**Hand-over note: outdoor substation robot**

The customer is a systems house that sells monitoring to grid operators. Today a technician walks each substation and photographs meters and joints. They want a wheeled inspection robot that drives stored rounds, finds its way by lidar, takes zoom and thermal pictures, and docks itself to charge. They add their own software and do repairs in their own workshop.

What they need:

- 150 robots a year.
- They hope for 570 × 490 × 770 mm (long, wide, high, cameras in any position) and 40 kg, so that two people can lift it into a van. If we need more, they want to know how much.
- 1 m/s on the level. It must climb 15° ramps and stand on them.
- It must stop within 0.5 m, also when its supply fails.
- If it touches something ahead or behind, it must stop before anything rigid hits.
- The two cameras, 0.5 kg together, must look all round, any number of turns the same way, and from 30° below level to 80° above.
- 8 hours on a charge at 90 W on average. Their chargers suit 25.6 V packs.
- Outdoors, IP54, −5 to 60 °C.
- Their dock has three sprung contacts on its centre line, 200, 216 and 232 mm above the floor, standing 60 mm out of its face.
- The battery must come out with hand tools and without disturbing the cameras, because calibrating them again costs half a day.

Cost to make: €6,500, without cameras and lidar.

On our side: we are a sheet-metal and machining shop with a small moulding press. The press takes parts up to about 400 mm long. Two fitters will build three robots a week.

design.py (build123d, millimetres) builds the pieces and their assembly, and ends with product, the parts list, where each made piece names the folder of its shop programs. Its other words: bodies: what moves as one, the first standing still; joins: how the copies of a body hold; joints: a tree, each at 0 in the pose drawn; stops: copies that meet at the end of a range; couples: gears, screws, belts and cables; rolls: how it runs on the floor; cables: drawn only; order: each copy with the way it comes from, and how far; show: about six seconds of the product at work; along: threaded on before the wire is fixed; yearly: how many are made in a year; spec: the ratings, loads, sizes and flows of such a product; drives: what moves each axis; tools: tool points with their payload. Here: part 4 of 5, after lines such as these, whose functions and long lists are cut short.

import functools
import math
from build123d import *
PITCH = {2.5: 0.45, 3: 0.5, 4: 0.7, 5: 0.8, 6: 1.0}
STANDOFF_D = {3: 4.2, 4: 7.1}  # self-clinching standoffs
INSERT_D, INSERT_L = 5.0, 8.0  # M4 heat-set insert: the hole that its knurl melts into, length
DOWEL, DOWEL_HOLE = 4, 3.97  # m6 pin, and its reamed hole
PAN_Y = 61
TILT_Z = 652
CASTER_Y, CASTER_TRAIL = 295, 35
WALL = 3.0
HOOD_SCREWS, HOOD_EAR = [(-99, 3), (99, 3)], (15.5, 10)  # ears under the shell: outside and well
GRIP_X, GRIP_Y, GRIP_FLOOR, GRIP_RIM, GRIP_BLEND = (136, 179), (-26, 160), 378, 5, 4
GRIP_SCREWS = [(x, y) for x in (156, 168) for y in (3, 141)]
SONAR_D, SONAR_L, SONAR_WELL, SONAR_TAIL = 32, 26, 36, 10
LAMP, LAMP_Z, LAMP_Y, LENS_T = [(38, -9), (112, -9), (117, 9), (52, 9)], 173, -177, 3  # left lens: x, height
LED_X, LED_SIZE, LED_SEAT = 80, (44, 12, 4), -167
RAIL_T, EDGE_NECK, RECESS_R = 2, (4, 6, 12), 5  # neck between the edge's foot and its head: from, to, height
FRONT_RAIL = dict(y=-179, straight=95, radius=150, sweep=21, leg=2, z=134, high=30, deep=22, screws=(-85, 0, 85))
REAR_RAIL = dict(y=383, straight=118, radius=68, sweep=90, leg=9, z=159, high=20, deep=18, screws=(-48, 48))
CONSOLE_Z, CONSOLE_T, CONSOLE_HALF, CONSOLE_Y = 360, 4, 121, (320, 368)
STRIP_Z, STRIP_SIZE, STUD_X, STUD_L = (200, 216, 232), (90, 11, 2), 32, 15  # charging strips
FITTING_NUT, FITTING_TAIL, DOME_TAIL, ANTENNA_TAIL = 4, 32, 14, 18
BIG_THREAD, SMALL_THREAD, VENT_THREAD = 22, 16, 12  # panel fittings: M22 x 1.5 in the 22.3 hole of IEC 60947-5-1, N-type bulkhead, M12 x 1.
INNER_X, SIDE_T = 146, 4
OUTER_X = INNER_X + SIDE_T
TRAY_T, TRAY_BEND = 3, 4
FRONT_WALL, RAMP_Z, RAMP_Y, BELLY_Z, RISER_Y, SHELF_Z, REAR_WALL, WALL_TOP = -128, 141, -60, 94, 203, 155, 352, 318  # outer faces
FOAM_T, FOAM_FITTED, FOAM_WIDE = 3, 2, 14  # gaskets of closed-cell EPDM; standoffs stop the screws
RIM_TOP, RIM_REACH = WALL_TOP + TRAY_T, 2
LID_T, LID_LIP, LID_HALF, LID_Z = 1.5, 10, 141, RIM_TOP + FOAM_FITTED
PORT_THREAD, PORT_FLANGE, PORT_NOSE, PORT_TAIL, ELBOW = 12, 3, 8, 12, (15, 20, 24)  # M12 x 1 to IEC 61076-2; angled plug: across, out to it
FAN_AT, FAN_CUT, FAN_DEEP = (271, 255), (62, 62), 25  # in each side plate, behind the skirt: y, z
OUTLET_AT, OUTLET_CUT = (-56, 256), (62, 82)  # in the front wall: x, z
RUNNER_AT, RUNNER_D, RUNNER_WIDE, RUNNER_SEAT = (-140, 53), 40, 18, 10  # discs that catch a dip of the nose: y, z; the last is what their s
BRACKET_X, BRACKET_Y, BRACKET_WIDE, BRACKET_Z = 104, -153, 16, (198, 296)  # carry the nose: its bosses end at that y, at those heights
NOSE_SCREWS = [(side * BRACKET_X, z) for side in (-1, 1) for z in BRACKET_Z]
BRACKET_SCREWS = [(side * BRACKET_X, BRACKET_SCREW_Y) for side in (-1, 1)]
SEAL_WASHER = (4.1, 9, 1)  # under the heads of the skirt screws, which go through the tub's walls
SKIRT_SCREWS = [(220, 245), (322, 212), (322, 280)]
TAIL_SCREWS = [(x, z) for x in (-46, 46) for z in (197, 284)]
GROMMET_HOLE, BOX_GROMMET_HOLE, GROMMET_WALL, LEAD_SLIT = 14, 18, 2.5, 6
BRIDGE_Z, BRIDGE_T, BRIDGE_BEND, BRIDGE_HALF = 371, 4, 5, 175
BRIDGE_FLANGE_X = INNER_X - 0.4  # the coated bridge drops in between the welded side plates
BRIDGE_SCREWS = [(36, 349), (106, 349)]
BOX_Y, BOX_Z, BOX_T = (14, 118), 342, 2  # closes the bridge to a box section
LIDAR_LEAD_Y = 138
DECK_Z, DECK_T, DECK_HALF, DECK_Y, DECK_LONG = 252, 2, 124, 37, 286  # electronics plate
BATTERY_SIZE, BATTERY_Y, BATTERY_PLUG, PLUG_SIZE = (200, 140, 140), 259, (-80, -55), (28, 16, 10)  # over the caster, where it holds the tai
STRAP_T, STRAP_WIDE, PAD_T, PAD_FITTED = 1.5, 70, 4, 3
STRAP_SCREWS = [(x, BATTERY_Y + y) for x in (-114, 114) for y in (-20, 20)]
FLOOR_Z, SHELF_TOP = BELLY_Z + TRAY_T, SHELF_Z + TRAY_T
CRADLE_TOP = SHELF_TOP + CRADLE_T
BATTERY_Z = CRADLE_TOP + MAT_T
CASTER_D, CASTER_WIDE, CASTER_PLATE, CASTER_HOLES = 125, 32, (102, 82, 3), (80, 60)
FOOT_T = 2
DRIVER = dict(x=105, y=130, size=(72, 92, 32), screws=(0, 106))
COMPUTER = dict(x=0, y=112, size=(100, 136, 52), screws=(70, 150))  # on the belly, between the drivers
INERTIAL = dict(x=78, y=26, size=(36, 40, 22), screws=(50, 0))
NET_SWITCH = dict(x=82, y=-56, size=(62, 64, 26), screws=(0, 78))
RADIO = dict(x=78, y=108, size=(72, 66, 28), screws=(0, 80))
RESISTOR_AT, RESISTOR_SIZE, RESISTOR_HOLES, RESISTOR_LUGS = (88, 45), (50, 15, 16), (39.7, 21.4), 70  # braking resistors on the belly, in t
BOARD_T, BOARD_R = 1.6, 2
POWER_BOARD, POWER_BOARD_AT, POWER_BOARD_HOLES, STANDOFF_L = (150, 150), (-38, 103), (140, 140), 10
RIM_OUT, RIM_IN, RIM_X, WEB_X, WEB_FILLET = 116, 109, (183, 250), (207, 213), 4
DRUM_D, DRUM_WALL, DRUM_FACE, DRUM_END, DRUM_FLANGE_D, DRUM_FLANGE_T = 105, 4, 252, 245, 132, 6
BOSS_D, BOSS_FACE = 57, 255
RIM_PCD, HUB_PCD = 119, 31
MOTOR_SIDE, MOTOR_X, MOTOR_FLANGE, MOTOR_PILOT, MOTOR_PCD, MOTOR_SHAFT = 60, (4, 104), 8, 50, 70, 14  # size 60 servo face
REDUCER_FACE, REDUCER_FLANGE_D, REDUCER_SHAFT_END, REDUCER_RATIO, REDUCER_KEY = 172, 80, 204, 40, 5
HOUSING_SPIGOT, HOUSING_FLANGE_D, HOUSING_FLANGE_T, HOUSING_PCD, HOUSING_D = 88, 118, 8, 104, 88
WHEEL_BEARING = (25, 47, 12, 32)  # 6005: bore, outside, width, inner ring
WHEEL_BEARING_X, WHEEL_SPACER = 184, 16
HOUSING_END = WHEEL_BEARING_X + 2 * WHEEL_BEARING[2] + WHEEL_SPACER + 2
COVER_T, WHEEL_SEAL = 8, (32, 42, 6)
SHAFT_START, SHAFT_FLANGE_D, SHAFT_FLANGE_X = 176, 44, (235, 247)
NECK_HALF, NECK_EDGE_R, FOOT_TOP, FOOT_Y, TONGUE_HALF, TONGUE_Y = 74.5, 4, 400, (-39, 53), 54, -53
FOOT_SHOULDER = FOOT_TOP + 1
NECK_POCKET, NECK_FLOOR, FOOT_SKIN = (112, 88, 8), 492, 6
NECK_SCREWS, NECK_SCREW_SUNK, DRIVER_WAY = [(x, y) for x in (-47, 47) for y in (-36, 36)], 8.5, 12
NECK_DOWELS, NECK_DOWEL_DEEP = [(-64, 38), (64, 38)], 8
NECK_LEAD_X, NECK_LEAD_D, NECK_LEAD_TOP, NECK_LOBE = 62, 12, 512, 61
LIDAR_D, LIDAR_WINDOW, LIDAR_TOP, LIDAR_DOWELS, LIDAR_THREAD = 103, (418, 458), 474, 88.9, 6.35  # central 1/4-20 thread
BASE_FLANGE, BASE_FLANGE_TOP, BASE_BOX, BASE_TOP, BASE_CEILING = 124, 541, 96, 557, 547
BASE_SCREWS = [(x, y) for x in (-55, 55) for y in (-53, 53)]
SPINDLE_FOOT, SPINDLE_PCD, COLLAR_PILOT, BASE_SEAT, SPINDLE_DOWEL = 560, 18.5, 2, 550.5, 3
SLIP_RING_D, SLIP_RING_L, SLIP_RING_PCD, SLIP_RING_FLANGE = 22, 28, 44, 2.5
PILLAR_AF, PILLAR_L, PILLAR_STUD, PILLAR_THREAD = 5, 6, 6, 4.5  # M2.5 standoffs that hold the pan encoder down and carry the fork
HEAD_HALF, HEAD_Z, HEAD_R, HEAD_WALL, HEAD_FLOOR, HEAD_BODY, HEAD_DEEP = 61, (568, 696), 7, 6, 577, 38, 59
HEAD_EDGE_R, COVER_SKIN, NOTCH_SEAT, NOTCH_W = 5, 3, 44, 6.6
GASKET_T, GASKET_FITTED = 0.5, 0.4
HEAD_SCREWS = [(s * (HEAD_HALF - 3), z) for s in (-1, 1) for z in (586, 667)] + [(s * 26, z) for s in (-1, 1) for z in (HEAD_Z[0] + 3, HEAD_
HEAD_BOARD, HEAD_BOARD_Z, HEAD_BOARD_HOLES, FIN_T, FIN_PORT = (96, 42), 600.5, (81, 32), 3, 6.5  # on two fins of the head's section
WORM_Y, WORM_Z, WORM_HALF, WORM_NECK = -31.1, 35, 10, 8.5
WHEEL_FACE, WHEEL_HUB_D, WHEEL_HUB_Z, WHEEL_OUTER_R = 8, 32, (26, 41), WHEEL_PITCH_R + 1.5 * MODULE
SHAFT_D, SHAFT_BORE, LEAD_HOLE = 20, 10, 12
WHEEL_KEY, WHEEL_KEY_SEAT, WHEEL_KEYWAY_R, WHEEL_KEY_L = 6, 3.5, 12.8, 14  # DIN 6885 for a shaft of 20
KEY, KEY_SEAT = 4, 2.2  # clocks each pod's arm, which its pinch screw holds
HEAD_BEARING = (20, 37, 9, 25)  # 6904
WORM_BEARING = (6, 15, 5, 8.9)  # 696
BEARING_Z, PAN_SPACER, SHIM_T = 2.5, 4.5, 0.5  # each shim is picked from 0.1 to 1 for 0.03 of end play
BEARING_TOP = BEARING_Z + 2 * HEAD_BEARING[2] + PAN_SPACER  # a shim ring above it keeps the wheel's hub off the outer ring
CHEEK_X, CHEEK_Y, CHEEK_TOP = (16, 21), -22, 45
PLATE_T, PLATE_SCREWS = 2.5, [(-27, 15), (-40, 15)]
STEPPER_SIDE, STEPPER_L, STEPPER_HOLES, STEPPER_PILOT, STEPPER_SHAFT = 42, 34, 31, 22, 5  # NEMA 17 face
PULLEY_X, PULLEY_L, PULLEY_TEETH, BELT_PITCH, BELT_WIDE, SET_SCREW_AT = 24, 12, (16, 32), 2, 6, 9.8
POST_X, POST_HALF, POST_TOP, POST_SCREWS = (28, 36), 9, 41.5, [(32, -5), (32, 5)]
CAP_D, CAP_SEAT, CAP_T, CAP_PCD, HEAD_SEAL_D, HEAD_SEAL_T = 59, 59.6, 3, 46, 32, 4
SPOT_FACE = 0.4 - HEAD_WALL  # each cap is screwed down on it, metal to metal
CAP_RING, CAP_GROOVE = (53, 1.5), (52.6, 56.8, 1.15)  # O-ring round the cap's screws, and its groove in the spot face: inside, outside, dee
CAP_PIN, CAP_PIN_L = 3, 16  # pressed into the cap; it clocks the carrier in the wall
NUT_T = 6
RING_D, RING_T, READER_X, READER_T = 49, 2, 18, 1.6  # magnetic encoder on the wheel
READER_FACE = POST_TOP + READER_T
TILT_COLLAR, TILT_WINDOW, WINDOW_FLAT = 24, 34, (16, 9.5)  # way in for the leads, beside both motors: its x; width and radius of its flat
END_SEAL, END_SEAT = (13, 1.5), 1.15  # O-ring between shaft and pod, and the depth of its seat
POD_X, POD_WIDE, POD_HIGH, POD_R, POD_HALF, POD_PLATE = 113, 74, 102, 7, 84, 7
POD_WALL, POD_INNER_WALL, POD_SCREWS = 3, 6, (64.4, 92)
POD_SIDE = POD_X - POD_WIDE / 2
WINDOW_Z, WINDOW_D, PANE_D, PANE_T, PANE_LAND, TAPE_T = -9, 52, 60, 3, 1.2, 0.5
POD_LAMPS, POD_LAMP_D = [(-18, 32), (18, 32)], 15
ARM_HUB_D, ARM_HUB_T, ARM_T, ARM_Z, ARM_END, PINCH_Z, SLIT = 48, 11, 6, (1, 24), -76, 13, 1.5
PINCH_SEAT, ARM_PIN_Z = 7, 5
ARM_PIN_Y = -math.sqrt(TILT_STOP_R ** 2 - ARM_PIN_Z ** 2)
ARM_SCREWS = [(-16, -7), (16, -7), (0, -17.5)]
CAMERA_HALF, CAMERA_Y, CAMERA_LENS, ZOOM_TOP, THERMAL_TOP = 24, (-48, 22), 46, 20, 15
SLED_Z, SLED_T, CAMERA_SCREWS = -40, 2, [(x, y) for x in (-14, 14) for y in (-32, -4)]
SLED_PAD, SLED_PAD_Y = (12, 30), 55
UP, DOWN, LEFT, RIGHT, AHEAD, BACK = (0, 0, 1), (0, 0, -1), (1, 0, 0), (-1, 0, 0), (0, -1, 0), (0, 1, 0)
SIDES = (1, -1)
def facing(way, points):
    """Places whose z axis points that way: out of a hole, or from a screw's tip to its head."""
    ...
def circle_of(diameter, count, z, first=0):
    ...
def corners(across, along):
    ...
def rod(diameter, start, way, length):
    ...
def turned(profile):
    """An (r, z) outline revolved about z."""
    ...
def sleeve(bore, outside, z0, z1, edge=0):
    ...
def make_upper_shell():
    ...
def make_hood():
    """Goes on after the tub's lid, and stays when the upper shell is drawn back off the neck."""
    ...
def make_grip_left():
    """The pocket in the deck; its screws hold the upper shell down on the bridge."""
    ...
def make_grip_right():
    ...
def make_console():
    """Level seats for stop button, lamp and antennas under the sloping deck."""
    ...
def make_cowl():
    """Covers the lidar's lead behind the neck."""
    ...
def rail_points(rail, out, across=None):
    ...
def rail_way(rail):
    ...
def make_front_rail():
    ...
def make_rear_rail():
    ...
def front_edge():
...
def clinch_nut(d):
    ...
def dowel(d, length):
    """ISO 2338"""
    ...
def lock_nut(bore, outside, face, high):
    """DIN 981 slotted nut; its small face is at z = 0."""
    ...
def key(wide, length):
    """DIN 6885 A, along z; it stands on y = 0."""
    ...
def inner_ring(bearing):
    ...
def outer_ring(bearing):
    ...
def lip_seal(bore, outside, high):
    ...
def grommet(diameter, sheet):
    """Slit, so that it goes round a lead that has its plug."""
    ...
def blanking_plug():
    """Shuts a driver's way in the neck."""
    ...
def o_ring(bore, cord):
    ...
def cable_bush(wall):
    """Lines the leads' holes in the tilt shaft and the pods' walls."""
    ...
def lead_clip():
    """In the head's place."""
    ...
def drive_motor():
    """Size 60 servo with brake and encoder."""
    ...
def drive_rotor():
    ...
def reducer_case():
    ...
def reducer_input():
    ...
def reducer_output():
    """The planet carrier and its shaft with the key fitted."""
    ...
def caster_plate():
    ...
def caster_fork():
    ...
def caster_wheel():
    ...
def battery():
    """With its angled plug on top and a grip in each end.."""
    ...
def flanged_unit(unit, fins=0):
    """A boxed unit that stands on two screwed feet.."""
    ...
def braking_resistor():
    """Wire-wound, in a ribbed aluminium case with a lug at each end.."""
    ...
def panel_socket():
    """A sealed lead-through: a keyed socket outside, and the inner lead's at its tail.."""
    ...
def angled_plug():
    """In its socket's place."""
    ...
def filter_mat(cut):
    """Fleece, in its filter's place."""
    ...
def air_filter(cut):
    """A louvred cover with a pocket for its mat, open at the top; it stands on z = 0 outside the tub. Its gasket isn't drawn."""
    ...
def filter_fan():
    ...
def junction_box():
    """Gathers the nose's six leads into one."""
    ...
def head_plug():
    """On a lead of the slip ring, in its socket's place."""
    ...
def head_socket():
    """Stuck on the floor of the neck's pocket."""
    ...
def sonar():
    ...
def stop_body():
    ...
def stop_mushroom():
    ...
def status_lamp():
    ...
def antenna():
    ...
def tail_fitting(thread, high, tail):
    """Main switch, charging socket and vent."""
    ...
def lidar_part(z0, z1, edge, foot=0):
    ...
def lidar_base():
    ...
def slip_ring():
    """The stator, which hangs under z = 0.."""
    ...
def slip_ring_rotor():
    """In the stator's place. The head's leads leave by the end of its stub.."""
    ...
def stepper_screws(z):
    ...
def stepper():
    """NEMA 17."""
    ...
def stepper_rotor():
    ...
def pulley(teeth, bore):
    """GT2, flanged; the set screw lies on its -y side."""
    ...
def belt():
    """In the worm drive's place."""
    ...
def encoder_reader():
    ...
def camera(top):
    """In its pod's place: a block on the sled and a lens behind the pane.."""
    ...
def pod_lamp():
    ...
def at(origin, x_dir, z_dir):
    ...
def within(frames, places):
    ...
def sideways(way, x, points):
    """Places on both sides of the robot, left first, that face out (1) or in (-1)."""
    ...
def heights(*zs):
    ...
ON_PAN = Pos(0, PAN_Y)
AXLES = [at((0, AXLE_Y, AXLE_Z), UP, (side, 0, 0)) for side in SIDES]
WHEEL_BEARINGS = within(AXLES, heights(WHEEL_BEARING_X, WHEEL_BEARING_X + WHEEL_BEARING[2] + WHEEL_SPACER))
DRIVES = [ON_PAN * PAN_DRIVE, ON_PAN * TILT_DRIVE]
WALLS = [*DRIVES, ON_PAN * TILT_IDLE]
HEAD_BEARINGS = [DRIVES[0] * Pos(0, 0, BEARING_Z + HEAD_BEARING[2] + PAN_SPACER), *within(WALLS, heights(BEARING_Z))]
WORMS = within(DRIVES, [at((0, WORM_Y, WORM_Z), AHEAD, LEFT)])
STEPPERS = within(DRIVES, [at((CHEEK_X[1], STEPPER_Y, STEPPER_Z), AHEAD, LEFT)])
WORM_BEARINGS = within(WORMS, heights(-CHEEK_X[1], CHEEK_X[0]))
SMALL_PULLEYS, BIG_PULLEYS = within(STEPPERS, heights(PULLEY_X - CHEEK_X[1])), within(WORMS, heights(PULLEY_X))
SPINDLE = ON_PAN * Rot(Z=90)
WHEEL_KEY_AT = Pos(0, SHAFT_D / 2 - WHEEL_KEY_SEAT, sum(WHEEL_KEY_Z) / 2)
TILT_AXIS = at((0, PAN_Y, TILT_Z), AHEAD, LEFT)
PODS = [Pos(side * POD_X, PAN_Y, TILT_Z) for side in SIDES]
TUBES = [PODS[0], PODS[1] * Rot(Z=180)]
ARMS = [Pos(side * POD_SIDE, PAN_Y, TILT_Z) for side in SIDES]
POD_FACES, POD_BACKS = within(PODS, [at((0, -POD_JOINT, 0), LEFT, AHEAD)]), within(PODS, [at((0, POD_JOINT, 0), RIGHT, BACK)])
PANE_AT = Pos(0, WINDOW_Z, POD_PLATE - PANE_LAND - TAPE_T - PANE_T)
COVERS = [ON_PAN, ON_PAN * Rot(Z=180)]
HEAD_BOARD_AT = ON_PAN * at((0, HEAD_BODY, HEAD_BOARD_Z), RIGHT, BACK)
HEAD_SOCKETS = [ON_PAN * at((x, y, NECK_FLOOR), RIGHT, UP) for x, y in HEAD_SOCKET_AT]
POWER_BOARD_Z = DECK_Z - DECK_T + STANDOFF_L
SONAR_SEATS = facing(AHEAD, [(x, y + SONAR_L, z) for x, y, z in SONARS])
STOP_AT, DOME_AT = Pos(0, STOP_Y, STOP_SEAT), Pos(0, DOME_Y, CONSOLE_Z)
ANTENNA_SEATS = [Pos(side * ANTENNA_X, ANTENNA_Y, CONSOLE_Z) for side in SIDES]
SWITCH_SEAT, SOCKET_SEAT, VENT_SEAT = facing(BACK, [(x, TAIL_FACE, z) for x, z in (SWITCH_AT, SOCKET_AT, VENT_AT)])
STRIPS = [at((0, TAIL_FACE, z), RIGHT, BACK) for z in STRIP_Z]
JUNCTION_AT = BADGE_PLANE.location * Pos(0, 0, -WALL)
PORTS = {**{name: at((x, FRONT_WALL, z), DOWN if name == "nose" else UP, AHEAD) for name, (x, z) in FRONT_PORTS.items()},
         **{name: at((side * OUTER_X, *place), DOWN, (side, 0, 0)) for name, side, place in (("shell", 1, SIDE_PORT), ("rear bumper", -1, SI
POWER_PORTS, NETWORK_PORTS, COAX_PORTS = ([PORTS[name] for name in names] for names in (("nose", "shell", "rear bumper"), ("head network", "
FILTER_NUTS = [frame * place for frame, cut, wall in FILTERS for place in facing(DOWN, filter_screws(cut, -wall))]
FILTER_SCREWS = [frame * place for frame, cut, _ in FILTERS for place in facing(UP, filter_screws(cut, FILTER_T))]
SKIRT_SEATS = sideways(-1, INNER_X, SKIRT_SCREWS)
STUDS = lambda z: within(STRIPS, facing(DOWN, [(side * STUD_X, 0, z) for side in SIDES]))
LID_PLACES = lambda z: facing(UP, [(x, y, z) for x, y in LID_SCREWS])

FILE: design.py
BUMPER_SCREWS = lambda out: [place for rail in (FRONT_RAIL, REAR_RAIL) for place in facing(rail_way(rail), rail_points(rail, out))]


def behind(seats, wall):
    return within(seats, heights(-wall - FITTING_NUT))


def many(piece, places):
    return [place * piece for place in places]


if __name__ == "__main__":
    assembly = Compound(children=[
        # Chassis
        Pos() * make_tray(),  # Tray-1
        *many(make_side_plate(), [at((side * (INNER_X + SIDE_T / 2), 0, 0), BACK, LEFT) for side in SIDES]),  # Side plate
        *many(make_arch_liner(), within(AXLES, heights(OUTER_X))),  # Arch liner
        *many(make_ledge(), [at((side * INNER_X, DECK_Y, DECK_Z - DECK_T - TRAY_T), (-side, 0, 0), UP) for side in SIDES]),  # Ledge
        Pos(0, 0, WALL_TOP) * make_tub_rim(),  # Tub rim-1
        Pos() * make_bumper_beam(),  # Bumper beam-1
        *many(make_nose_runner(), sideways(-1, INNER_X, [RUNNER_AT])),  # Nose runner
        *many(clinch_nut(6), sideways(1, OUTER_X, [RUNNER_AT])),  # Runner nut
        *many(cap_screw(6, 20), sideways(-1, INNER_X - RUNNER_SEAT, [RUNNER_AT])),  # Runner screw
        *many(sleeve(4, STANDOFF_D[4], 0, TRAY_T + FOAM_FITTED), LID_PLACES(WALL_TOP)),  # Tub standoff
        Pos(0, 0, RIM_TOP) * make_lid_gasket(),  # Lid gasket-1
        Pos() * make_lid(),  # Lid-1
        *many(button_screw(6), LID_PLACES(LID_Z + LID_T)),  # Lid screw
        *many(panel_socket(), POWER_PORTS),  # Panel socket
        PORTS["head supply"] * panel_socket(),  # Supply socket-1
        *many(panel_socket(), NETWORK_PORTS),  # Network socket
        *many(panel_socket(), COAX_PORTS),  # Antenna socket
        *many(hex_nut(SMALL_THREAD, 19, FITTING_NUT), [*behind(list(PORTS.values())[:4], TRAY_T), *behind(list(PORTS.values())[4:], SIDE_T)]),  # Port nut
        *many(angled_plug(), POWER_PORTS),  # Panel plug
        PORTS["head supply"] * angled_plug(),  # Supply plug-1
        *many(angled_plug(), NETWORK_PORTS),  # Network plug
        *many(angled_plug(), COAX_PORTS),  # Antenna plug
        *many(filter_fan(), FANS),  # Filter fan
        *many(filter_mat(FAN_CUT), FANS),  # Intake mat
        OUTLET * air_filter(OUTLET_CUT),  # Outlet filter-1
        OUTLET * filter_mat(OUTLET_CUT),  # Outlet mat-1
        *many(clinch_nut(4), FILTER_NUTS),  # Filter nut
        *many(button_screw(20), FILTER_SCREWS),  # Filter screw
        Pos() * make_bridge(),  # Bridge-1
        Pos() * make_bridge_box(),  # Bridge box-1
        *many(clinch_nut(5), sideways(-1, BRIDGE_FLANGE_X - BRIDGE_T, BRIDGE_SCREWS)),  # Bridge nut
        *many(cap_screw(5, 12), sideways(1, OUTER_X, BRIDGE_SCREWS)),  # Bridge screw
        *many(grommet(GROMMET_HOLE, BRIDGE_T), [Pos(NECK_LEAD_X, PAN_Y, BRIDGE_Z), Pos(0, LIDAR_LEAD_Y, BRIDGE_Z)]),  # Bridge grommet
        at((NECK_LEAD_X, PAN_Y, BOX_Z), LEFT, DOWN) * grommet(BOX_GROMMET_HOLE, BOX_T),  # Box grommet-1
        Pos(0, CASTER_Y) * caster_plate(),  # Caster plate-1
        Pos(0, CASTER_Y) * caster_fork(),  # Caster fork-1
        at((0, CASTER_Y + CASTER_TRAIL, CASTER_D / 2), UP, LEFT) * caster_wheel(),  # Caster wheel-1
        *many(clinch_nut(6), facing(UP, caster_screws(SHELF_TOP))),  # Caster nut
        *many(cap_screw(6, 10), facing(DOWN, caster_screws(SHELF_Z - CASTER_PLATE[2]))),  # Caster screw
        # Wheel drives
        *many(drive_motor(), AXLES),  # Drive motor
        *many(drive_rotor(), AXLES),  # Drive rotor
        *many(reducer_case(), AXLES),  # Reducer
        *many(reducer_input(), AXLES),  # Reducer input
        *many(reducer_output(), AXLES),  # Reducer output
        *many(cap_screw(5, 16), within(AXLES, facing(DOWN, reducer_screws(MOTOR_X[1] - MOTOR_FLANGE)))),  # Motor screw
        *many(make_bearing_housing(), AXLES),  # Bearing housing
        *many(clinch_nut(5), within(AXLES, facing(DOWN, housing_screws(INNER_X)))),  # Housing nut
        *many(cap_screw(5, 16), within(AXLES, facing(UP, housing_screws(OUTER_X + HOUSING_FLANGE_T)))),  # Housing screw
        *many(make_bearing_cover(), AXLES),  # Bearing cover
        *many(cap_screw(5, 70), within(AXLES, facing(UP, reducer_screws(HOUSING_END + COVER_T)))),  # Reducer screw
        *many(lip_seal(*WHEEL_SEAL), within(AXLES, heights(HOUSING_END + COVER_T - WHEEL_SEAL[2]))),  # Wheel seal
        *many(outer_ring(WHEEL_BEARING), WHEEL_BEARINGS),  # Wheel bearing outer ring
        *many(inner_ring(WHEEL_BEARING), WHEEL_BEARINGS),  # Wheel bearing inner ring
        *many(make_wheel_inner_spacer(), within(AXLES, heights(WHEEL_BEARING_X + WHEEL_BEARING[2]))),  # Wheel inner spacer
        *many(make_wheel_outer_spacer(), within(AXLES, heights(WHEEL_BEARING_X + WHEEL_BEARING[2]))),  # Wheel outer spacer
        *many(make_wheel_shaft(), AXLES),  # Wheel shaft
        *many(lock_nut(25, 38, 32, 7), within(AXLES, facing(DOWN, [(0, 0, WHEEL_BEARING_X)]))),  # Wheel lock nut
        *many(dowel(DOWEL, 12), within(AXLES, facing(UP, hub_dowels(SHAFT_FLANGE_X[1] - 7)))),  # Hub dowel
        *many(make_hub_drum(), AXLES),  # Hub drum
        *many(cap_screw(4, 10), within(AXLES, facing(UP, hub_screws(BOSS_FACE - 4.5)))),  # Hub screw
        *many(make_rim(), AXLES),  # Rim
        *many(cap_screw(5, 12), within(AXLES, facing(DOWN, circle_of(RIM_PCD, 6, WEB_X[0] - DRUM_FLANGE_T)))),  # Rim screw
        *many(make_tyre(), AXLES),  # Tyre
        # Battery and electronics
        Pos() * make_battery_cradle(),  # Battery cradle-1
        Pos(0, 0, CRADLE_TOP) * make_battery_mat(),  # Battery mat-1
        Pos(0, BATTERY_Y, BATTERY_Z) * battery(),  # Battery-1
        Pos(0, BATTERY_Y, BATTERY_Z + BATTERY_SIZE[2] + PAD_FITTED - PAD_T) * make_battery_pad(),  # Battery pad-1
        Pos() * make_battery_strap(),  # Battery strap-1
        *many(clinch_nut(5), facing(DOWN, [(x, y, SHELF_Z) for x, y in STRAP_SCREWS])),  # Strap nut
        *many(cap_screw(5, 8), facing(UP, [(x, y, CRADLE_TOP + STRAP_T) for x, y in STRAP_SCREWS])),  # Strap screw
        *many(flanged_unit(DRIVER), [Pos(side * DRIVER["x"], DRIVER["y"], FLOOR_Z) for side in SIDES]),  # Servo driver
        Pos(COMPUTER["x"], COMPUTER["y"], FLOOR_Z) * flanged_unit(COMPUTER, 11),  # Computer-1
        *many(clinch_nut(4), facing(DOWN, belly_unit_screws(BELLY_Z))),  # Driver nut
        *many(cap_screw(4, 8), facing(UP, belly_unit_screws(FLOOR_Z + FOOT_T))),  # Driver screw
        *many(braking_resistor(), [Pos(side * RESISTOR_AT[0], RESISTOR_AT[1], FLOOR_Z) for side in SIDES]),  # Braking resistor
        *many(clinch_nut(3), facing(DOWN, resistor_screws(BELLY_Z))),  # Resistor nut
        *many(cap_screw(3, 8), facing(UP, resistor_screws(FLOOR_Z + FOOT_T))),  # Resistor screw
        Pos(0, 0, DECK_Z - DECK_T) * make_electronics_plate(),  # Electronics plate-1
        *many(clinch_nut(4), facing(DOWN, deck_screws(DECK_Z - DECK_T - TRAY_T))),  # Plate nut
        *many(cap_screw(4, 8), facing(UP, deck_screws(DECK_Z))),  # Plate screw
        Pos(INERTIAL["x"], INERTIAL["y"], DECK_Z) * flanged_unit(INERTIAL),  # Inertial sensor-1
        Pos(NET_SWITCH["x"], NET_SWITCH["y"], DECK_Z) * flanged_unit(NET_SWITCH),  # Ethernet hub-1
        Pos(RADIO["x"], RADIO["y"], DECK_Z) * flanged_unit(RADIO),  # Radio-1
        *many(clinch_nut(4), facing(DOWN, deck_unit_screws(DECK_Z - DECK_T))),  # Unit nut
        *many(cap_screw(4, 8), facing(UP, deck_unit_screws(DECK_Z + FOOT_T))),  # Unit screw
        *many(sleeve(3, STANDOFF_D[3], 0, STANDOFF_L), facing(UP, power_board_screws(DECK_Z - DECK_T))),  # Standoff
        Pos(*POWER_BOARD_AT, POWER_BOARD_Z) * make_power_board(),  # Power board-1
        *many(cap_screw(3, 6), facing(UP, power_board_screws(POWER_BOARD_Z + BOARD_T))),  # Power board screw
        # Lower panels and bumpers
        Pos() * make_nose_panel(),  # Nose panel-1
        *many(sleeve(4, INSERT_D, -INSERT_L, 0), facing(BACK, [(x, BRACKET_Y, z) for x, z in NOSE_SCREWS])),  # Nose insert
        *many(make_nose_bracket(), [Pos(x, 0) for x, _ in BRACKET_SCREWS]),  # Nose bracket
        *many(cap_screw(4, 10), facing(BACK, [(x, BRACKET_Y + TRAY_T, z) for x, z in NOSE_SCREWS])),  # Nose screw
        *many(clinch_nut(4), facing(DOWN, [(x, y, WALL_TOP) for x, y in BRACKET_SCREWS])),  # Bracket nut
        *many(cap_screw(4, 10), facing(UP, [(x, y, RIM_TOP + TRAY_T) for x, y in BRACKET_SCREWS])),  # Bracket screw
        *many(sonar(), SONAR_SEATS),  # Ultrasonic sensor
        *many(hex_nut(BIG_THREAD, 25, FITTING_NUT), behind(SONAR_SEATS, WALL)),  # Sensor nut
        BADGE_PLANE.location * make_badge(),  # Badge-1
        JUNCTION_AT * junction_box(),  # Junction box-1
        *many(Box(*LED_SIZE), [at((side * LED_X, LED_SEAT - LED_SIZE[2] / 2, LAMP_Z), LEFT, AHEAD) for side in SIDES]),  # Marker lamp
        *many(make_lens(), [at((0, LAMP_Y + LENS_T / 2, LAMP_Z), (side, 0, 0), (0, -side, 0)) for side in SIDES]),  # Lens
        Pos() * make_skirt_left(),  # Left skirt-1
        Pos() * make_skirt_right(),  # Right skirt-1
        *many(sleeve(4, INSERT_D, -INSERT_L, 0), sideways(-1, OUTER_X, SKIRT_SCREWS)),  # Skirt insert
        *many(sleeve(*SEAL_WASHER[:2], 0, SEAL_WASHER[2]), SKIRT_SEATS),  # Sealing washer
        *many(cap_screw(4, 12), within(SKIRT_SEATS, heights(SEAL_WASHER[2]))),  # Skirt screw
        Pos() * make_tail_panel(),  # Tail panel-1
        *many(sleeve(4, INSERT_D, -INSERT_L, 0), facing(AHEAD, [(x, REAR_WALL, z) for x, z in TAIL_SCREWS])),  # Tail insert
        *many(cap_screw(4, 10), facing(AHEAD, [(x, REAR_WALL - TRAY_T, z) for x, z in TAIL_SCREWS])),  # Tail screw
        *many(make_charging_strip(), STRIPS),  # Charging strip
        *many(turned([(0, 0), (2, 0), (2, STUD_L, -0.48), (0, STUD_L)]), STUDS(STRIP_SIZE[2])),  # Strip stud
        *many(hex_nut(4, 7, 3.2), [*STUDS(-WALL), *STUDS(-WALL - 3.2)]),  # Strip nut
        at((0, REAR_WALL, 0), RIGHT, BACK) * make_tail_gasket(),  # Tail gasket-1
        SWITCH_SEAT * tail_fitting(BIG_THREAD, 8, FITTING_TAIL),  # Main switch-1
        SOCKET_SEAT * tail_fitting(SMALL_THREAD, 8, FITTING_TAIL),  # Charging socket-1
        VENT_SEAT * tail_fitting(VENT_THREAD, 6, 10),  # Vent-1
        behind([SWITCH_SEAT], WALL)[0] * hex_nut(BIG_THREAD, 25, FITTING_NUT),  # Switch nut-1
        behind([SOCKET_SEAT], WALL)[0] * hex_nut(SMALL_THREAD, 19, FITTING_NUT),  # Socket nut-1
        behind([VENT_SEAT], WALL)[0] * hex_nut(VENT_THREAD, 15, FITTING_NUT),  # Vent nut-1
        Pos() * make_front_rail(),  # Front rail-1
        Pos() * make_rear_rail(),  # Rear rail-1
        *many(sleeve(4, INSERT_D, -INSERT_L, 0), BUMPER_SCREWS(0)),  # Rail insert
        *many(button_screw(10), BUMPER_SCREWS(RAIL_T)),  # Rail screw
        Pos() * front_edge(),  # Front bumper-1
        Pos() * rear_edge(),  # Rear bumper-1
        # Upper shell
        Pos() * make_upper_shell(),  # Upper shell-1
        Pos() * make_hood(),  # Hood-1
        *many(clinch_nut(4), facing(DOWN, [(x, y, BRIDGE_Z - BRIDGE_T) for x, y in HOOD_SCREWS])),  # Hood nut
        *many(cap_screw(4, 10), facing(UP, [(x, y, BRIDGE_Z + WALL) for x, y in HOOD_SCREWS])),  # Hood screw
        Pos() * make_grip_left(),  # Left deck pocket-1
        Pos() * make_grip_right(),  # Right deck pocket-1
        *many(cap_screw(4, 8), facing(UP, [(side * x, y, GRIP_FLOOR - 4) for side in SIDES for x, y in GRIP_SCREWS])),  # Shell screw
        Pos() * make_console(),  # Console-1
        Pos() * make_cowl(),  # Cowl-1
        STOP_AT * stop_body(),  # Stop switch-1
        STOP_AT * stop_mushroom(),  # Stop button-1
        DOME_AT * status_lamp(),  # Status lamp-1
        *many(hex_nut(BIG_THREAD, 25, FITTING_NUT), behind([STOP_AT, DOME_AT], CONSOLE_T)),  # Console nut
        *many(antenna(), ANTENNA_SEATS),  # Antenna
        *many(hex_nut(SMALL_THREAD, 19, FITTING_NUT), behind(ANTENNA_SEATS, CONSOLE_T)),  # Antenna nut
        # Neck, lidar and pan base
        ON_PAN * make_neck(),  # Neck-1
        *many(clinch_nut(6), within([ON_PAN], facing(DOWN, [(x, y, BRIDGE_Z - BRIDGE_T) for x, y in NECK_SCREWS]))),  # Neck nut
        *many(cap_screw(6, 30), within([ON_PAN], facing(UP, [(x, y, FOOT_SHOULDER - NECK_SCREW_SUNK) for x, y in NECK_SCREWS]))),  # Neck screw
        *many(blanking_plug(), [ON_PAN * Pos(x, y, NECK_FLOOR) for x, y in NECK_SCREWS]),  # Neck plug
        *many(dowel(DOWEL, 12), within([ON_PAN], facing(DOWN, [(x, y, BRIDGE_Z + NECK_DOWEL_DEEP) for x, y in NECK_DOWELS]))),  # Neck dowel
        HEAD_SOCKETS[0] * head_socket(),  # Head supply socket-1
        HEAD_SOCKETS[0] * head_plug(),  # Head supply plug-1
        HEAD_SOCKETS[1] * head_socket(),  # Head socket-1
        HEAD_SOCKETS[1] * head_plug(),  # Head plug-1
        ON_PAN * lidar_base(),  # Lidar base-1
        ON_PAN * lidar_part(*LIDAR_WINDOW, 0),  # Lidar window-1
        ON_PAN * lidar_part(LIDAR_WINDOW[1], LIDAR_TOP, 2),  # Lidar cap-1
        *many(dowel(DOWEL, 10), within([ON_PAN], facing(UP, circle_of(LIDAR_DOWELS, 2, FOOT_TOP - FOOT_SKIN)))),  # Lidar dowel
        ON_PAN * facing(DOWN, [(0, 0, FOOT_TOP - FOOT_SKIN)])[0] * cap_screw(LIDAR_THREAD, 12.7),  # Lidar screw-1
        ON_PAN * make_pan_base(),  # Pan base-1
        *many(sunk_screw(4, 12), within([ON_PAN], facing(UP, [(x, y, BASE_FLANGE_TOP) for x, y in BASE_SCREWS]))),  # Base screw
        ON_PAN * make_pan_collar(),  # Pan collar-1

        *many(dowel(SPINDLE_DOWEL, 12), within([ON_PAN], facing(UP, spindle_dowels(BASE_SEAT + 1)))),  # Collar dowel
        SPINDLE * make_pan_spindle(),  # Pan spindle-1
        *many(cap_screw(3, 16), within([ON_PAN], facing(DOWN, spindle_screws(BASE_SEAT)))),  # Spindle screw
        SPINDLE * Pos(0, 0, HEAD_FLOOR) * WHEEL_KEY_AT * key(WHEEL_KEY, WHEEL_KEY_L),  # Spindle key-1
        DRIVES[0] * Pos(0, 0, BEARING_TOP) * sleeve(SHAFT_D + 0.1, HEAD_BEARING[3], 0, WHEEL_HUB_Z[0] - BEARING_TOP),  # Hub shim-1
        DRIVES[0] * Pos(0, 0, WHEEL_HUB_Z[1]) * lock_nut(SHAFT_D, 32, 26, NUT_T),  # Spindle lock nut-1
        Pos(0, PAN_Y, BASE_CEILING) * slip_ring(),  # Slip ring-1
        Pos(0, PAN_Y, BASE_CEILING) * slip_ring_rotor(),  # Slip ring rotor-1
        *many(cap_screw(3, 6), within([ON_PAN], facing(DOWN, circle_of(SLIP_RING_PCD, 2, BASE_CEILING - SLIP_RING_FLANGE)))),  # Slip ring screw
        ON_PAN * make_slip_ring_tube(),  # Slip ring tube-1
        DRIVES[0] * Pos(0, 0, READER_FACE + PILLAR_L) * make_slip_ring_fork(),  # Slip ring fork-1
        *many(fork_standoff(), within(DRIVES[:1], [Pos(x, y, READER_FACE) for x, y in POST_SCREWS])),  # Fork standoff
        *many(cap_screw(2.5, 6), within(DRIVES[:1], [Pos(x, y, READER_FACE + PILLAR_L + PLATE_T) for x, y in POST_SCREWS])),  # Fork screw
        # Head
        ON_PAN * make_head_body(),  # Head body-1
        *many(make_head_gasket(), within(COVERS, [at((0, HEAD_BODY + GASKET_FITTED / 2, 0), RIGHT, BACK)])),  # Head gasket
        *many(make_head_cover(), COVERS),  # Head cover
        *many(cap_screw(3, 12), within(COVERS, facing(BACK, [(x, NOTCH_SEAT, z) for x, z in HEAD_SCREWS]))),  # Cover screw
        HEAD_BOARD_AT * make_head_board(),  # Head board-1
        *many(cap_screw(3, 8), within([HEAD_BOARD_AT], [Pos(x, y, BOARD_T) for x, y in corners(*HEAD_BOARD_HOLES)])),  # Head board screw
        ON_PAN * lead_clip(),  # Lead clip-1
        *many(dowel(DOWEL, 12), [ON_PAN * place for side in SIDES for place in facing((side, 0, 0), tilt_stop_points(side * (HEAD_HALF - HEAD_WALL)))]),  # Stop pin
        # Worm drives: pan, then tilt
        *many(make_worm_carrier(), DRIVES),  # Worm carrier
        WALLS[2] * make_bearing_boss(),  # Bearing boss-1
        *many(make_seal_cap(), WALLS),  # Seal cap
        *many(o_ring(*CAP_RING), within(WALLS, heights(SPOT_FACE + CAP_GROOVE[2] / 2))),  # Cap O-ring
        *many(dowel(CAP_PIN, CAP_PIN_L), within(WALLS, facing(UP, cap_pin(-HEAD_WALL - CAP_T)))),  # Cap pin
        *many(sleeve(HEAD_BEARING[1] - 6, HEAD_BEARING[1] - 0.2, 0, SHIM_T), within(WALLS, heights(BEARING_Z - SHIM_T))),  # Bearing shim
        *many(sunk_screw(4, 16), within(WALLS, facing(DOWN, cap_screws(-HEAD_WALL - CAP_T)))),  # Cap screw
        DRIVES[0] * Pos(0, 0, -HEAD_WALL - CAP_T) * lip_seal(HEAD_BEARING[3], HEAD_SEAL_D, HEAD_SEAL_T),  # Pan seal-1
        *many(lip_seal(SHAFT_D, HEAD_SEAL_D, HEAD_SEAL_T), within(WALLS[1:], heights(-HEAD_WALL - CAP_T))),  # Tilt seal
        *many(outer_ring(HEAD_BEARING), HEAD_BEARINGS),  # Head bearing outer ring
        *many(inner_ring(HEAD_BEARING), HEAD_BEARINGS),  # Head bearing inner ring
        DRIVES[0] * Pos(0, 0, BEARING_Z + HEAD_BEARING[2]) * make_pan_inner_spacer(),  # Pan inner spacer-1
        DRIVES[0] * Pos(0, 0, BEARING_Z + HEAD_BEARING[2]) * make_pan_outer_spacer(),  # Pan outer spacer-1
        DRIVES[1] * Pos(0, 0, BEARING_Z + HEAD_BEARING[2]) * make_tilt_spacer(),  # Tilt spacer-1
        *many(worm_wheel(), within(DRIVES, [Pos(0, 0, WORM_Z) * Rot(Z=180)])),  # Worm wheel
        *many(sleeve(WHEEL_HUB_D + 0.1, RING_D, 0, RING_T), within(DRIVES, heights(WORM_Z + WHEEL_FACE / 2))),  # Encoder ring
        *many(encoder_reader(), DRIVES),  # Encoder
        *many(cap_screw(2.5, 6), within(DRIVES[1:], [Pos(x, y, READER_FACE) for x, y in POST_SCREWS])),  # Encoder screw
        *many(make_worm(), WORMS),  # Worm
        *many(outer_ring(WORM_BEARING), WORM_BEARINGS),  # Worm bearing outer ring
        *many(inner_ring(WORM_BEARING), WORM_BEARINGS),  # Worm bearing inner ring
        *many(make_motor_plate(), within(DRIVES, [at((CHEEK_X[1], 0, 0), BACK, LEFT)])),  # Motor plate
        *many(make_worm_cap(), within(DRIVES, [at((-CHEEK_X[1] - PLATE_T, 0, 0), BACK, LEFT)])),  # Worm cap
        *many(cap_screw(3, 8), within(DRIVES, sideways(1, CHEEK_X[1] + PLATE_T, PLATE_SCREWS))),  # Carrier screw
        *many(stepper(), STEPPERS),  # Stepper motor
        *many(stepper_rotor(), STEPPERS),  # Stepper rotor
        *many(cap_screw(3, 6), within(STEPPERS, facing(UP, stepper_screws(PLATE_T)))),  # Stepper screw
        *many(pulley(PULLEY_TEETH[0], STEPPER_SHAFT), SMALL_PULLEYS),  # Motor pulley
        *many(pulley(PULLEY_TEETH[1], WORM_BEARING[0]), BIG_PULLEYS),  # Worm pulley
        *many(set_screw(), [*within(SMALL_PULLEYS, facing(AHEAD, [(0, -STEPPER_SHAFT / 2 - 3.5, SET_SCREW_AT)])), *within(BIG_PULLEYS, facing(AHEAD, [(0, -WORM_BEARING[0] / 2 - 3.5, SET_SCREW_AT)]))]),  # Set screw
        *many(belt(), DRIVES),  # Belt
        # Tilt shaft and pods
        TILT_AXIS * make_tilt_shaft(),  # Tilt shaft-1
        TILT_AXIS * facing(LEFT, [(WINDOW_FLAT[1], 0, TILT_WINDOW)])[0] * cable_bush(3),  # Shaft bush-1
        TILT_AXIS * Pos(0, 0, -TILT_INNER) * WHEEL_KEY_AT * key(WHEEL_KEY, WHEEL_KEY_L),  # Wheel key-1
        *many(key(KEY, ARM_KEYS[0][1] - ARM_KEYS[0][0]), [TILT_AXIS * Pos(0, SHAFT_D / 2 - KEY_SEAT, sum(span) / 2) for span in ARM_KEYS]),  # Arm key
        *many(o_ring(*END_SEAL), within([TILT_AXIS], heights(*[side * (POD_SIDE - END_SEAT / 2) for side in SIDES]))),  # Pod O-ring
        ARMS[0] * make_pod_arm_left(),  # Left pod arm-1
        ARMS[1] * make_pod_arm_right(),  # Right pod arm-1
        *many(dowel(DOWEL, 12), sideways(-1, POD_SIDE, [(PAN_Y + ARM_PIN_Y, TILT_Z + ARM_PIN_Z)])),  # Arm pin
        *many(sunk_screw(4, 16), sideways(-1, POD_SIDE - ARM_HUB_T, [(PAN_Y + y, TILT_Z + z) for y, z in ARM_SCREWS])),  # Arm screw
        *many(cap_screw(4, 16), facing(BACK, [(side * (POD_SIDE - ARM_HUB_T / 2), PAN_Y + PINCH_SEAT, TILT_Z + PINCH_Z) for side in SIDES])),  # Pinch screw
        *many(make_pod_tube(), TUBES),  # Pod tube
        *many(cable_bush(POD_INNER_WALL), within(TUBES, facing(LEFT, [(POD_INNER_WALL - POD_WIDE / 2, 0, 0)]))),  # Pod bush
        *many(make_pod_gasket(), within([*POD_FACES, *POD_BACKS], heights(-GASKET_FITTED / 2))),  # Pod gasket
        POD_FACES[0] * make_camera_face(),  # Camera face-1
        POD_FACES[1] * make_thermal_face(),  # Thermal face-1
        *many(make_pod_back(), POD_BACKS),  # Pod back
        *many(cap_screw(2.5, 10), within([*POD_FACES, *POD_BACKS], [Pos(x, y, POD_PLATE - 3) for x, y in corners(*POD_SCREWS)])),  # Pod screw
        *many(make_window_tape(), within(POD_FACES, [PANE_AT * Pos(0, 0, PANE_T)])),  # Window tape
        POD_FACES[0] * PANE_AT * rod(PANE_D, (0, 0, 0), UP, PANE_T),  # Glass window-1
        POD_FACES[1] * PANE_AT * rod(PANE_D, (0, 0, 0), UP, PANE_T),  # Germanium window-1
        *many(pod_lamp(), within(POD_FACES[:1], [Pos(*p) for p in POD_LAMPS])),  # Pod lamp
        *many(make_camera_sled(), within(TUBES, heights(SLED_Z))),  # Camera sled
        *many(make_sled_pad(), within(PODS, [Pos(0, side * SLED_PAD_Y, SLED_Z - PAD_T) for side in SIDES])),  # Sled pad
        PODS[0] * camera(ZOOM_TOP),  # Zoom camera-1
        PODS[1] * camera(THERMAL_TOP),  # Thermal camera-1
        *many(cap_screw(3, 6), within(PODS, facing(DOWN, [(x, y, SLED_Z) for x, y in CAMERA_SCREWS]))),  # Camera screw
    ])


# ================================================================ Product

def copies(name, count, batch=0):
    """The names of a piece's copies, taken in batches of that many."""
    return [f"{name}-{batch * count + k + 1}" for k in range(count)]


def one(name, batch=0):
    return f"{name}-{batch + 1}"


def made(material, finish, **more):
    return {"material": material, "finish": finish, **more}


def bought(name, finish, material, grams, threads=()):
    return {"bought": name, "finish": finish, "material": material, "grams": grams, **({"threads": list(threads)} if threads else {})}


def standard(name, finish="stainless steel"):
    return {"bought": name, "finish": finish}


def thread(male, d, pitch, start, length):
    """Along z, from start."""
    return {"male": male, "d": d, "pitch": pitch, "from": list(start), "to": [start[0], start[1], start[2] + length]}


def barrel(d, length):
    return [thread(True, d, 1.5, (0, 0, 0), -length)]


def panel_nut(d):
    return bought(f"panel nut M{d}x1.5", "nickel", "brass C360", d / 5, [thread(False, d, 1.5, (0, 0, 0), FITTING_NUT)])


SHEET, BAR, TUBE, PRINTED, STAINLESS = "aluminium 5052-H32", "aluminium 6061-T6", "aluminium 6063-T6", "PA12", "stainless steel 303"
SILVER, WHITE, GREY, BLACK, BARE = "#d4d5d8 paint", "#f0f0f0 paint", "#3b3b3d paint", "#19191a paint", "aluminium"
SERVO = "brushless servo motor 24 V 150 W 0.48 N m 3000 rpm with encoder and spring-applied brake, set to 0.28 N m"
REDUCER = "planetary reducer size 60, 40:1, 40 N m"
STEPPER = "stepper motor NEMA 17 x 34, 1.3 A 0.28 N m, with short shaft 5 x 15 and flat"
CASTER = "swivel caster 125 x 32, polyurethane tread, sealed bearings, 100 kg"
LIDAR = "lidar scanner 16 lines, 12 V 8 W"
SLIP_RING = "capsule slip ring 22 mm, 18 ways 2 A, Ethernet, rotor with two drive lugs"
STOP = "emergency stop button 40 mm, two break contacts, turn to release"
EDGE = "safety edge, hollow rubber switch strip that switches within 3 mm, with 8.2 k end resistor, lead and M8 plug, self-adhesive"
HEAD_LINK, HEAD_SUPPLY_LINK = (f"latched plug and socket, wire to wire, {ways} ways 3 A, with self-adhesive foot" for ways in (8, 6))
PORT_KINDS = {"Panel": "A-coded, 8 ways 2 A", "Supply": "B-coded, 5 ways 4 A", "Network": "X-coded, Ethernet", "Antenna": "coaxial, 50 ohm"}
BEARING_6904 = "ball bearing 6904-2RS 20x37x9"

MADE = {
    "Tray": made(SHEET, BLACK), "Side plate": made(SHEET, BLACK), "Arch liner": made(SHEET, BLACK), "Bridge": made(SHEET, BLACK),
    "Ledge": made(SHEET, BLACK), "Tub rim": made(SHEET, BLACK), "Lid": made(SHEET, BARE), "Bumper beam": made(SHEET, BLACK), "Bridge box": made(SHEET, BLACK), "Nose bracket": made(SHEET, BARE),
    **{name: made("foam", "black rubber") for name in ("Lid gasket", "Tail gasket", "Sled pad")}, "Battery mat": made("rubber EPDM", "black rubber"),
    "Electronics plate": made(SHEET, BARE), "Battery cradle": made(SHEET, BARE), "Battery strap": made(SHEET, BARE), "Battery pad": made("foam", "black rubber"),
    "Bearing housing": made(BAR, BLACK), "Bearing cover": made(BAR, BLACK), "Wheel inner spacer": made(STAINLESS, "steel"), "Wheel outer spacer": made(STAINLESS, "steel"),
    "Wheel shaft": made(STAINLESS, "steel", threads=[thread(True, 25, 1.5, (0, 0, SHAFT_START), WHEEL_BEARING_X - 1 - SHAFT_START)]),
    "Hub drum": made(BAR, BLACK), "Rim": made("aluminium A356", BLACK), "Tyre": made("rubber NR", "black rubber"),
    "Power board": made("FR4", "#1c6b3c plastic"), "Head board": made("FR4", "#1c6b3c plastic"),
    "Nose panel": made("ABS", GREY), "Badge": made(PRINTED, SILVER), "Lens": made("acrylic", "#c9ab5e plastic"),
    "Left skirt": made("ABS", GREY), "Right skirt": made("ABS", GREY), "Tail panel": made("ABS", GREY), "Charging strip": made("brass C260", "nickel"),
    "Front rail": made(SHEET, BLACK), "Rear rail": made(SHEET, BLACK), "Nose runner": made("PA6", "black plastic"),
    "Upper shell": made("ABS", SILVER), "Hood": made("ABS", SILVER), "Left deck pocket": made(PRINTED, SILVER), "Right deck pocket": made(PRINTED, SILVER),
    "Console": made(PRINTED, SILVER), "Cowl": made(PRINTED, SILVER),
    "Neck": made(BAR, SILVER), "Pan base": made(BAR, WHITE), "Pan collar": made(STAINLESS, "steel"),
    "Pan spindle": made(STAINLESS, "steel", threads=[thread(True, SHAFT_D, 1, (0, 0, SPINDLE_THREAD[0]), NUT_T)]),
    "Head body": made(TUBE, WHITE), "Head gasket": made("silicone", "#b8b8b8 plastic"), "Head cover": made(BAR, WHITE),
    "Worm carrier": made(BAR, BARE), "Bearing boss": made(BAR, BARE), "Seal cap": made(BAR, WHITE),
    "Pan inner spacer": made(STAINLESS, "steel"), "Pan outer spacer": made(STAINLESS, "steel"), "Tilt spacer": made(STAINLESS, "steel"),
    "Worm": made("alloy steel 42CrMo4", "steel"), "Motor plate": made(SHEET, BARE), "Worm cap": made(SHEET, BARE),
    "Tilt shaft": made(STAINLESS, "steel"), "Left pod arm": made(BAR, WHITE), "Right pod arm": made(BAR, WHITE), "Pod tube": made(TUBE, WHITE),
    "Pod gasket": made("silicone", "#b8b8b8 plastic"), "Camera face": made(BAR, WHITE), "Thermal face": made(BAR, WHITE), "Pod back": made(BAR, WHITE),
    "Window tape": made("foam", "black rubber"), "Camera sled": made(SHEET, BARE),
    "Slip ring tube": made("brass C260", "brass"), "Slip ring fork": made(SHEET, BARE),
}

LOCKED = {  # with thread lock, which also seals the threads that go through a wall
    "ISO4762 M2.5x6": ["Encoder screw", "Fork screw"], "ISO4762 M2.5x10": ["Pod screw"],
    "ISO4762 M3x6": ["Power board screw", "Stepper screw", "Camera screw"], "ISO4762 M3x8": ["Carrier screw", "Head board screw", "Resistor screw"], "ISO4762 M3x12": ["Cover screw"], "ISO4762 M3x16": ["Spindle screw"],
    "ISO4762 M4x8": ["Driver screw", "Unit screw", "Plate screw", "Shell screw"], "ISO4762 M4x16": ["Pinch screw"],
    "ISO4762 M5x8": ["Strap screw"], "ISO4762 M5x12": ["Bridge screw"], "ISO4762 M5x16": ["Motor screw", "Housing screw"], "ISO4762 M5x70": ["Reducer screw"],
    "ISO4762 M6x10": ["Caster screw"], "ISO4762 M6x30": ["Neck screw"],
    "ISO10642 M4x12": ["Base screw"], "ISO10642 M4x16": ["Cap screw", "Arm screw"], "ISO7380 M4x6": ["Lid screw"], "ISO4026 M3x4": ["Set screw"],
}
PATCHED = {  # with a nylon patch, where thread lock would crack the plastic beside them
    "ISO4762 M3x6": ["Slip ring screw"], "ISO4762 M4x10": ["Nose screw", "Bracket screw", "Tail screw", "Hood screw"], "ISO4762 M4x12": ["Skirt screw"], "ISO4762 M6x20": ["Runner screw"], "ISO7380 M4x10": ["Rail screw"], "ISO7380 M4x20": ["Filter screw"],
}
STANDARD = {
    **{size + " with thread lock": names for size, names in LOCKED.items()}, **{size + " with nylon locking patch": names for size, names in PATCHED.items()},
    "CLINCH M3": ["Resistor nut"], "CLINCH M4": ["Driver nut", "Plate nut", "Unit nut", "Filter nut", "Hood nut", "Bracket nut"], "CLINCH M5": ["Bridge nut", "Strap nut", "Housing nut"], "CLINCH M6": ["Caster nut", "Neck nut", "Runner nut"],
    "STANDOFF M3x10": ["Standoff"], "STANDOFF M4x5": ["Tub standoff"], "STUD M4x15": ["Strip stud"], "ISO4032 M4": ["Strip nut"],  # each stud's two nuts clamp its lead's ring lug, which isn't drawn
    "ISO2338 3x12": ["Collar dowel"], "ISO2338 3x16": ["Cap pin"], "ISO2338 4x10": ["Lidar dowel"], "ISO2338 4x12": ["Hub dowel", "Stop pin", "Arm pin", "Neck dowel"],
    "BEARING 6005": ["Wheel bearing outer ring", "Wheel bearing inner ring"], "BEARING 696": ["Worm bearing outer ring", "Worm bearing inner ring"],
}

BOUGHT = {  # a unit's material is that of its case
    **{name: standard(size) for size, names in STANDARD.items() for name in names},
    **{name: standard("INSERT M4x8", "brass") for name in ("Nose insert", "Skirt insert", "Tail insert", "Rail insert")},
    "Hub screw": standard("ISO4762 M4x10 with thread lock", "blackened stainless steel"), "Rim screw": standard("ISO4762 M5x12 with thread lock", "blackened stainless steel"),
    "Pod O-ring": standard("ORING 13x1.5", "black rubber"), "Cap O-ring": standard("ORING 53x1.5", "black rubber"),
    "Bearing shim": bought("bearing shim 31 x 37 x 0.5", "steel", "stainless steel 304", 1), "Hub shim": bought("bearing shim 20 x 25 x 1", "steel", "stainless steel 304", 1.4),
    "Bridge grommet": bought("slit grommet 9 x 14, 4 mm panel", "black rubber", "rubber EPDM", 1), "Box grommet": bought("slit grommet 13 x 18, 2 mm panel", "black rubber", "rubber EPDM", 1),
    "Neck plug": bought("blanking plug for a 12 mm hole", "black rubber", "rubber EPDM", 1),
    **{f"{name} socket": bought(f"panel lead-through M12, {kind}, IP67", "nickel", "brass C360", 22, [*barrel(SMALL_THREAD, PORT_TAIL), thread(True, PORT_THREAD, 1, (0, 0, PORT_FLANGE), PORT_NOSE)]) for name, kind in PORT_KINDS.items()},
    **{f"{name} plug": bought(f"angled plug M12 with coupling nut, {kind}, IP67", "black plastic", "TPU", 18, [thread(False, PORT_THREAD, 1, (0, 0, PORT_FLANGE + 1), PORT_NOSE - 1)]) for name, kind in PORT_KINDS.items()},
    "Head socket": bought(HEAD_LINK, "black plastic", "PA6", 1), "Head plug": bought(HEAD_LINK, "black plastic", "PA6", 0.5),
    "Head supply socket": bought(HEAD_SUPPLY_LINK, "black plastic", "PA6", 1), "Head supply plug": bought(HEAD_SUPPLY_LINK, "black plastic", "PA6", 0.5),
    "Junction box": bought("junction box, six M8 ways and a trunk, IP67, self-adhesive", "black plastic", "PA6", 60),
    "Filter fan": bought("filter fan 60 mm with speed signal, 12 V 2 W, 15 m3/h through its mat, IP54", "black plastic", "PC-ABS", 100), "Outlet filter": bought("outlet filter with louvres, IP54", "black plastic", "PC-ABS", 50),
    **{name: bought("filter mat G3, 6 mm", "#e6e6e0 plastic", "foam", 1) for name in ("Intake mat", "Outlet mat")},
    "Sealing washer": bought("bonded seal for M4, 4.1 x 9 x 1, with EPDM lip", "stainless steel", "stainless steel 304", 0.4),
    "Pod bush": bought("cable bush 10 x 12, 6 mm panel", "black plastic", "PA6", 0.3), "Shaft bush": bought("cable bush 10 x 12, 3 mm panel", "black plastic", "PA6", 0.2),
    "Lead clip": bought("self-adhesive clip for two 3 mm leads", "black plastic", "PA6", 0.5),
    "Caster plate": bought(CASTER, "zinc steel", "mild steel S235", 260), "Caster fork": bought(CASTER, "zinc steel", "mild steel S235", 340), "Caster wheel": bought(CASTER, "#262626 plastic", "PA6", 260),
    "Drive motor": bought(SERVO, BLACK, BAR, 1000), "Drive rotor": bought(SERVO, "steel", "steel C45", 300),
    "Reducer": bought(REDUCER, BARE, BAR, 780, [thread(False, 5, 0.8, p, length) for z, length in ((REDUCER_FACE, -10), (MOTOR_X[1], 16)) for p in reducer_screws(z)]),
    "Reducer input": bought(REDUCER, "steel", "alloy steel 42CrMo4", 150), "Reducer output": bought(REDUCER, "steel", "alloy steel 42CrMo4", 160),
    "Wheel seal": bought("lip seal 32x42x6", "black rubber", "rubber NBR", 8), "Pan seal": bought("lip seal 25x32x4", "black rubber", "rubber NBR", 3),
    "Tilt seal": bought("lip seal 20x32x4", "black rubber", "rubber NBR", 4),
    "Wheel lock nut": bought("lock nut KM5 M25x1.5 with thread lock", "steel", "steel C45", 28, [thread(False, 25, 1.5, (0, 0, 0), 7)]),
    "Spindle lock nut": bought("lock nut KM4 M20x1 with thread lock", "steel", "steel C45", 19, [thread(False, SHAFT_D, 1, (0, 0, 0), NUT_T)]),
    "Battery": bought("lithium iron phosphate battery pack 25.6 V 30 Ah with protection board, thermistor and CAN, discharge to 70 C", "#24476b plastic", "ABS", 6200),
    "Servo driver": bought("servo driver 24 V 10 A, 15 A peak, CAN, with safe torque off, a quick-stop input for each direction, braking chopper and brake output", BLACK, BAR, 260),
    "Braking resistor": bought("braking resistor 10 ohm in aluminium case, 50 W on its heat sink", "#b8963c paint", BAR, 32),
    "Computer": bought("fanless computer 12 V 15 W", BLACK, BAR, 650), "Inertial sensor": bought("inertial sensor 5 V 0.5 W, CAN", "#d9731a paint", BAR, 50),
    "Ethernet hub": bought("Ethernet hub, five ports, one with power, 12 V 2 W", GREY, BAR, 150), "Radio": bought("wireless bridge 5.8 GHz 12 V 5 W", GREY, BAR, 180),
    "Ultrasonic sensor": bought("ultrasonic sensor 12 V 0.3 W, RS-485, lead at the back, IP67", "#222223 plastic", "ABS", 30, barrel(BIG_THREAD, SONAR_TAIL)),
    "Marker lamp": bought("LED module amber 12 V 1 W", "#e0a020 plastic", "PC", 4),
    "Main switch": bought("main switch 32 V 30 A, key operated, IP65", "black plastic", "PA6", 45, barrel(BIG_THREAD, 12)),
    "Charging socket": bought("charging socket, two poles and pilot, 32 V 10 A, with cap", "nickel", "brass C360", 30, barrel(SMALL_THREAD, 12)),
    "Vent": bought("breather vent M12x1.5", "black plastic", "PA6", 3, barrel(VENT_THREAD, 10)),
    **{name: panel_nut(d) for name, d in (("Sensor nut", BIG_THREAD), ("Switch nut", BIG_THREAD), ("Console nut", BIG_THREAD), ("Socket nut", SMALL_THREAD), ("Antenna nut", SMALL_THREAD), ("Port nut", SMALL_THREAD), ("Vent nut", VENT_THREAD))},
    "Front bumper": bought(EDGE + ", 30 high", "black rubber", "rubber EPDM", 130), "Rear bumper": bought(EDGE + ", 20 high", "black rubber", "rubber EPDM", 120),
    "Stop switch": bought(STOP, "#f2cf3a plastic", "PA6", 40, barrel(BIG_THREAD, 14)), "Stop button": bought(STOP, "#e0262e plastic", "PC", 15),
    "Status lamp": bought("LED dome lamp green 12 V 1 W", "#35f59a plastic", "PC", 35, barrel(BIG_THREAD, DOME_TAIL)),
    "Antenna": bought("stub antenna 5.8 GHz, 60 mm high, with N-type bulkhead", "#eeeee6 plastic", "PA6-GF30", 60, barrel(SMALL_THREAD, 14)),
    "Lidar base": bought(LIDAR, BARE, BAR, 380, [thread(False, LIDAR_THREAD, 1.27, (0, 0, FOOT_TOP), 9)]),
    "Lidar window": bought(LIDAR, "#060606 plastic", "PC", 300), "Lidar cap": bought(LIDAR, BARE, BAR, 150),
    "Lidar screw": bought("socket cap screw 1/4-20 x 1/2 with thread lock", "stainless steel", "stainless steel 304", 6, [thread(True, LIDAR_THREAD, 1.27, (0, 0, 0), -12.7)]),
    **{name: bought(f"parallel key DIN 6885 A {size}", "steel", "steel C45", grams) for name, size, grams in (("Spindle key", "6x6x14", 3.6), ("Wheel key", "6x6x14", 3.6), ("Arm key", "4x4x8", 1))},
    "Slip ring": bought(SLIP_RING, "black plastic", "PA6", 24), "Slip ring rotor": bought(SLIP_RING, "black plastic", "PA6", 6),
    "Fork standoff": bought("hexagon standoff M2.5 x 6, male and female, with thread lock", "stainless steel", STAINLESS, 1,
                            [thread(True, 2.5, PITCH[2.5], (0, 0, 0), -PILLAR_STUD), thread(False, 2.5, PITCH[2.5], (0, 0, PILLAR_L), -PILLAR_THREAD)]),
    "Head bearing outer ring": bought(BEARING_6904, "steel", "bearing steel 100Cr6", 25), "Head bearing inner ring": bought(BEARING_6904, "steel", "bearing steel 100Cr6", 12),
    "Worm wheel": bought("worm wheel, throated, module 1, 50 teeth, single start, hub 32, bore 20 H7 with keyway 6 to DIN 6885", "bronze", "phosphor bronze", 145),
    "Encoder ring": bought("magnetic code ring 49 mm", "#303030 plastic", "stainless steel 430", 14), "Encoder": bought("absolute encoder read head 5 V, 17 bit", "#1c6b3c plastic", "FR4", 3),
    "Stepper motor": bought(STEPPER, BLACK, BAR, 170, [thread(False, 3, 0.5, p, -5) for p in stepper_screws(0)]), "Stepper rotor": bought(STEPPER, "steel", "stainless steel 303", 55),
    **{name: bought(f"pulley GT2 {teeth} teeth", BARE, BAR, grams, [{"male": False, "d": 3, "pitch": 0.5, "from": [0, -bore / 2, SET_SCREW_AT], "to": [0, -bore / 2 - 4, SET_SCREW_AT]}])
       for name, teeth, bore, grams in (("Motor pulley", PULLEY_TEETH[0], STEPPER_SHAFT, 3), ("Worm pulley", PULLEY_TEETH[1], WORM_BEARING[0], 8))},
    "Belt": bought("toothed belt GT2 122 x 6", "black rubber", "rubber CR", 1),
    "Glass window": bought("glass pane 60 x 3, coated", "#141414 plastic", "glass", 21),
    "Germanium window": bought("germanium pane 60 x 3, carbon coated", "#141414 plastic", "glass", 45),
    "Pod lamp": bought("LED spot lamp white 12 V 1 W", "chrome", "PC", 3),
    **{name: bought(what, BLACK, BAR, grams, [thread(False, 3, 0.5, (x, y, SLED_Z + SLED_T), 6) for x, y in CAMERA_SCREWS])
       for name, what, grams in (("Zoom camera", "zoom camera 30x, Ethernet, 12 V 4 W", 290), ("Thermal camera", "thermal camera 384 x 288, Ethernet, 12 V 2 W", 190))},
}

# ---- Bodies and joints

HANDS, AXES = ("left", "right"), ("pan", "tilt")


def wheel_body(k):
    return [*[one(name, k) for name in ("Tyre", "Rim", "Hub drum", "Wheel shaft", "Wheel lock nut", "Wheel inner spacer", "Reducer output")],
            *copies("Wheel bearing inner ring", 2, k), *copies("Hub dowel", 2, k), *copies("Hub screw", 6, k), *copies("Rim screw", 6, k)]


HEAD = [copy for name, count in (("Head body", 1), ("Head gasket", 2), ("Head cover", 2), ("Cover screw", 16), ("Head board", 1), ("Head board screw", 4), ("Lead clip", 1), ("Stop pin", 4), ("Worm carrier", 2),
                                 ("Bearing boss", 1), ("Seal cap", 3), ("Cap O-ring", 3), ("Cap pin", 3), ("Bearing shim", 3), ("Cap screw", 12), ("Pan seal", 1), ("Tilt seal", 2), ("Head bearing outer ring", 4), ("Pan outer spacer", 1), ("Encoder", 2),
                                 ("Encoder screw", 2), ("Worm bearing outer ring", 4), ("Motor plate", 2), ("Worm cap", 2), ("Carrier screw", 8), ("Stepper motor", 2), ("Stepper screw", 8), ("Belt", 2),
                                 ("Fork standoff", 2), ("Fork screw", 2), ("Slip ring fork", 1), ("Slip ring tube", 1), ("Slip ring rotor", 1))
        for copy in copies(name, count)]
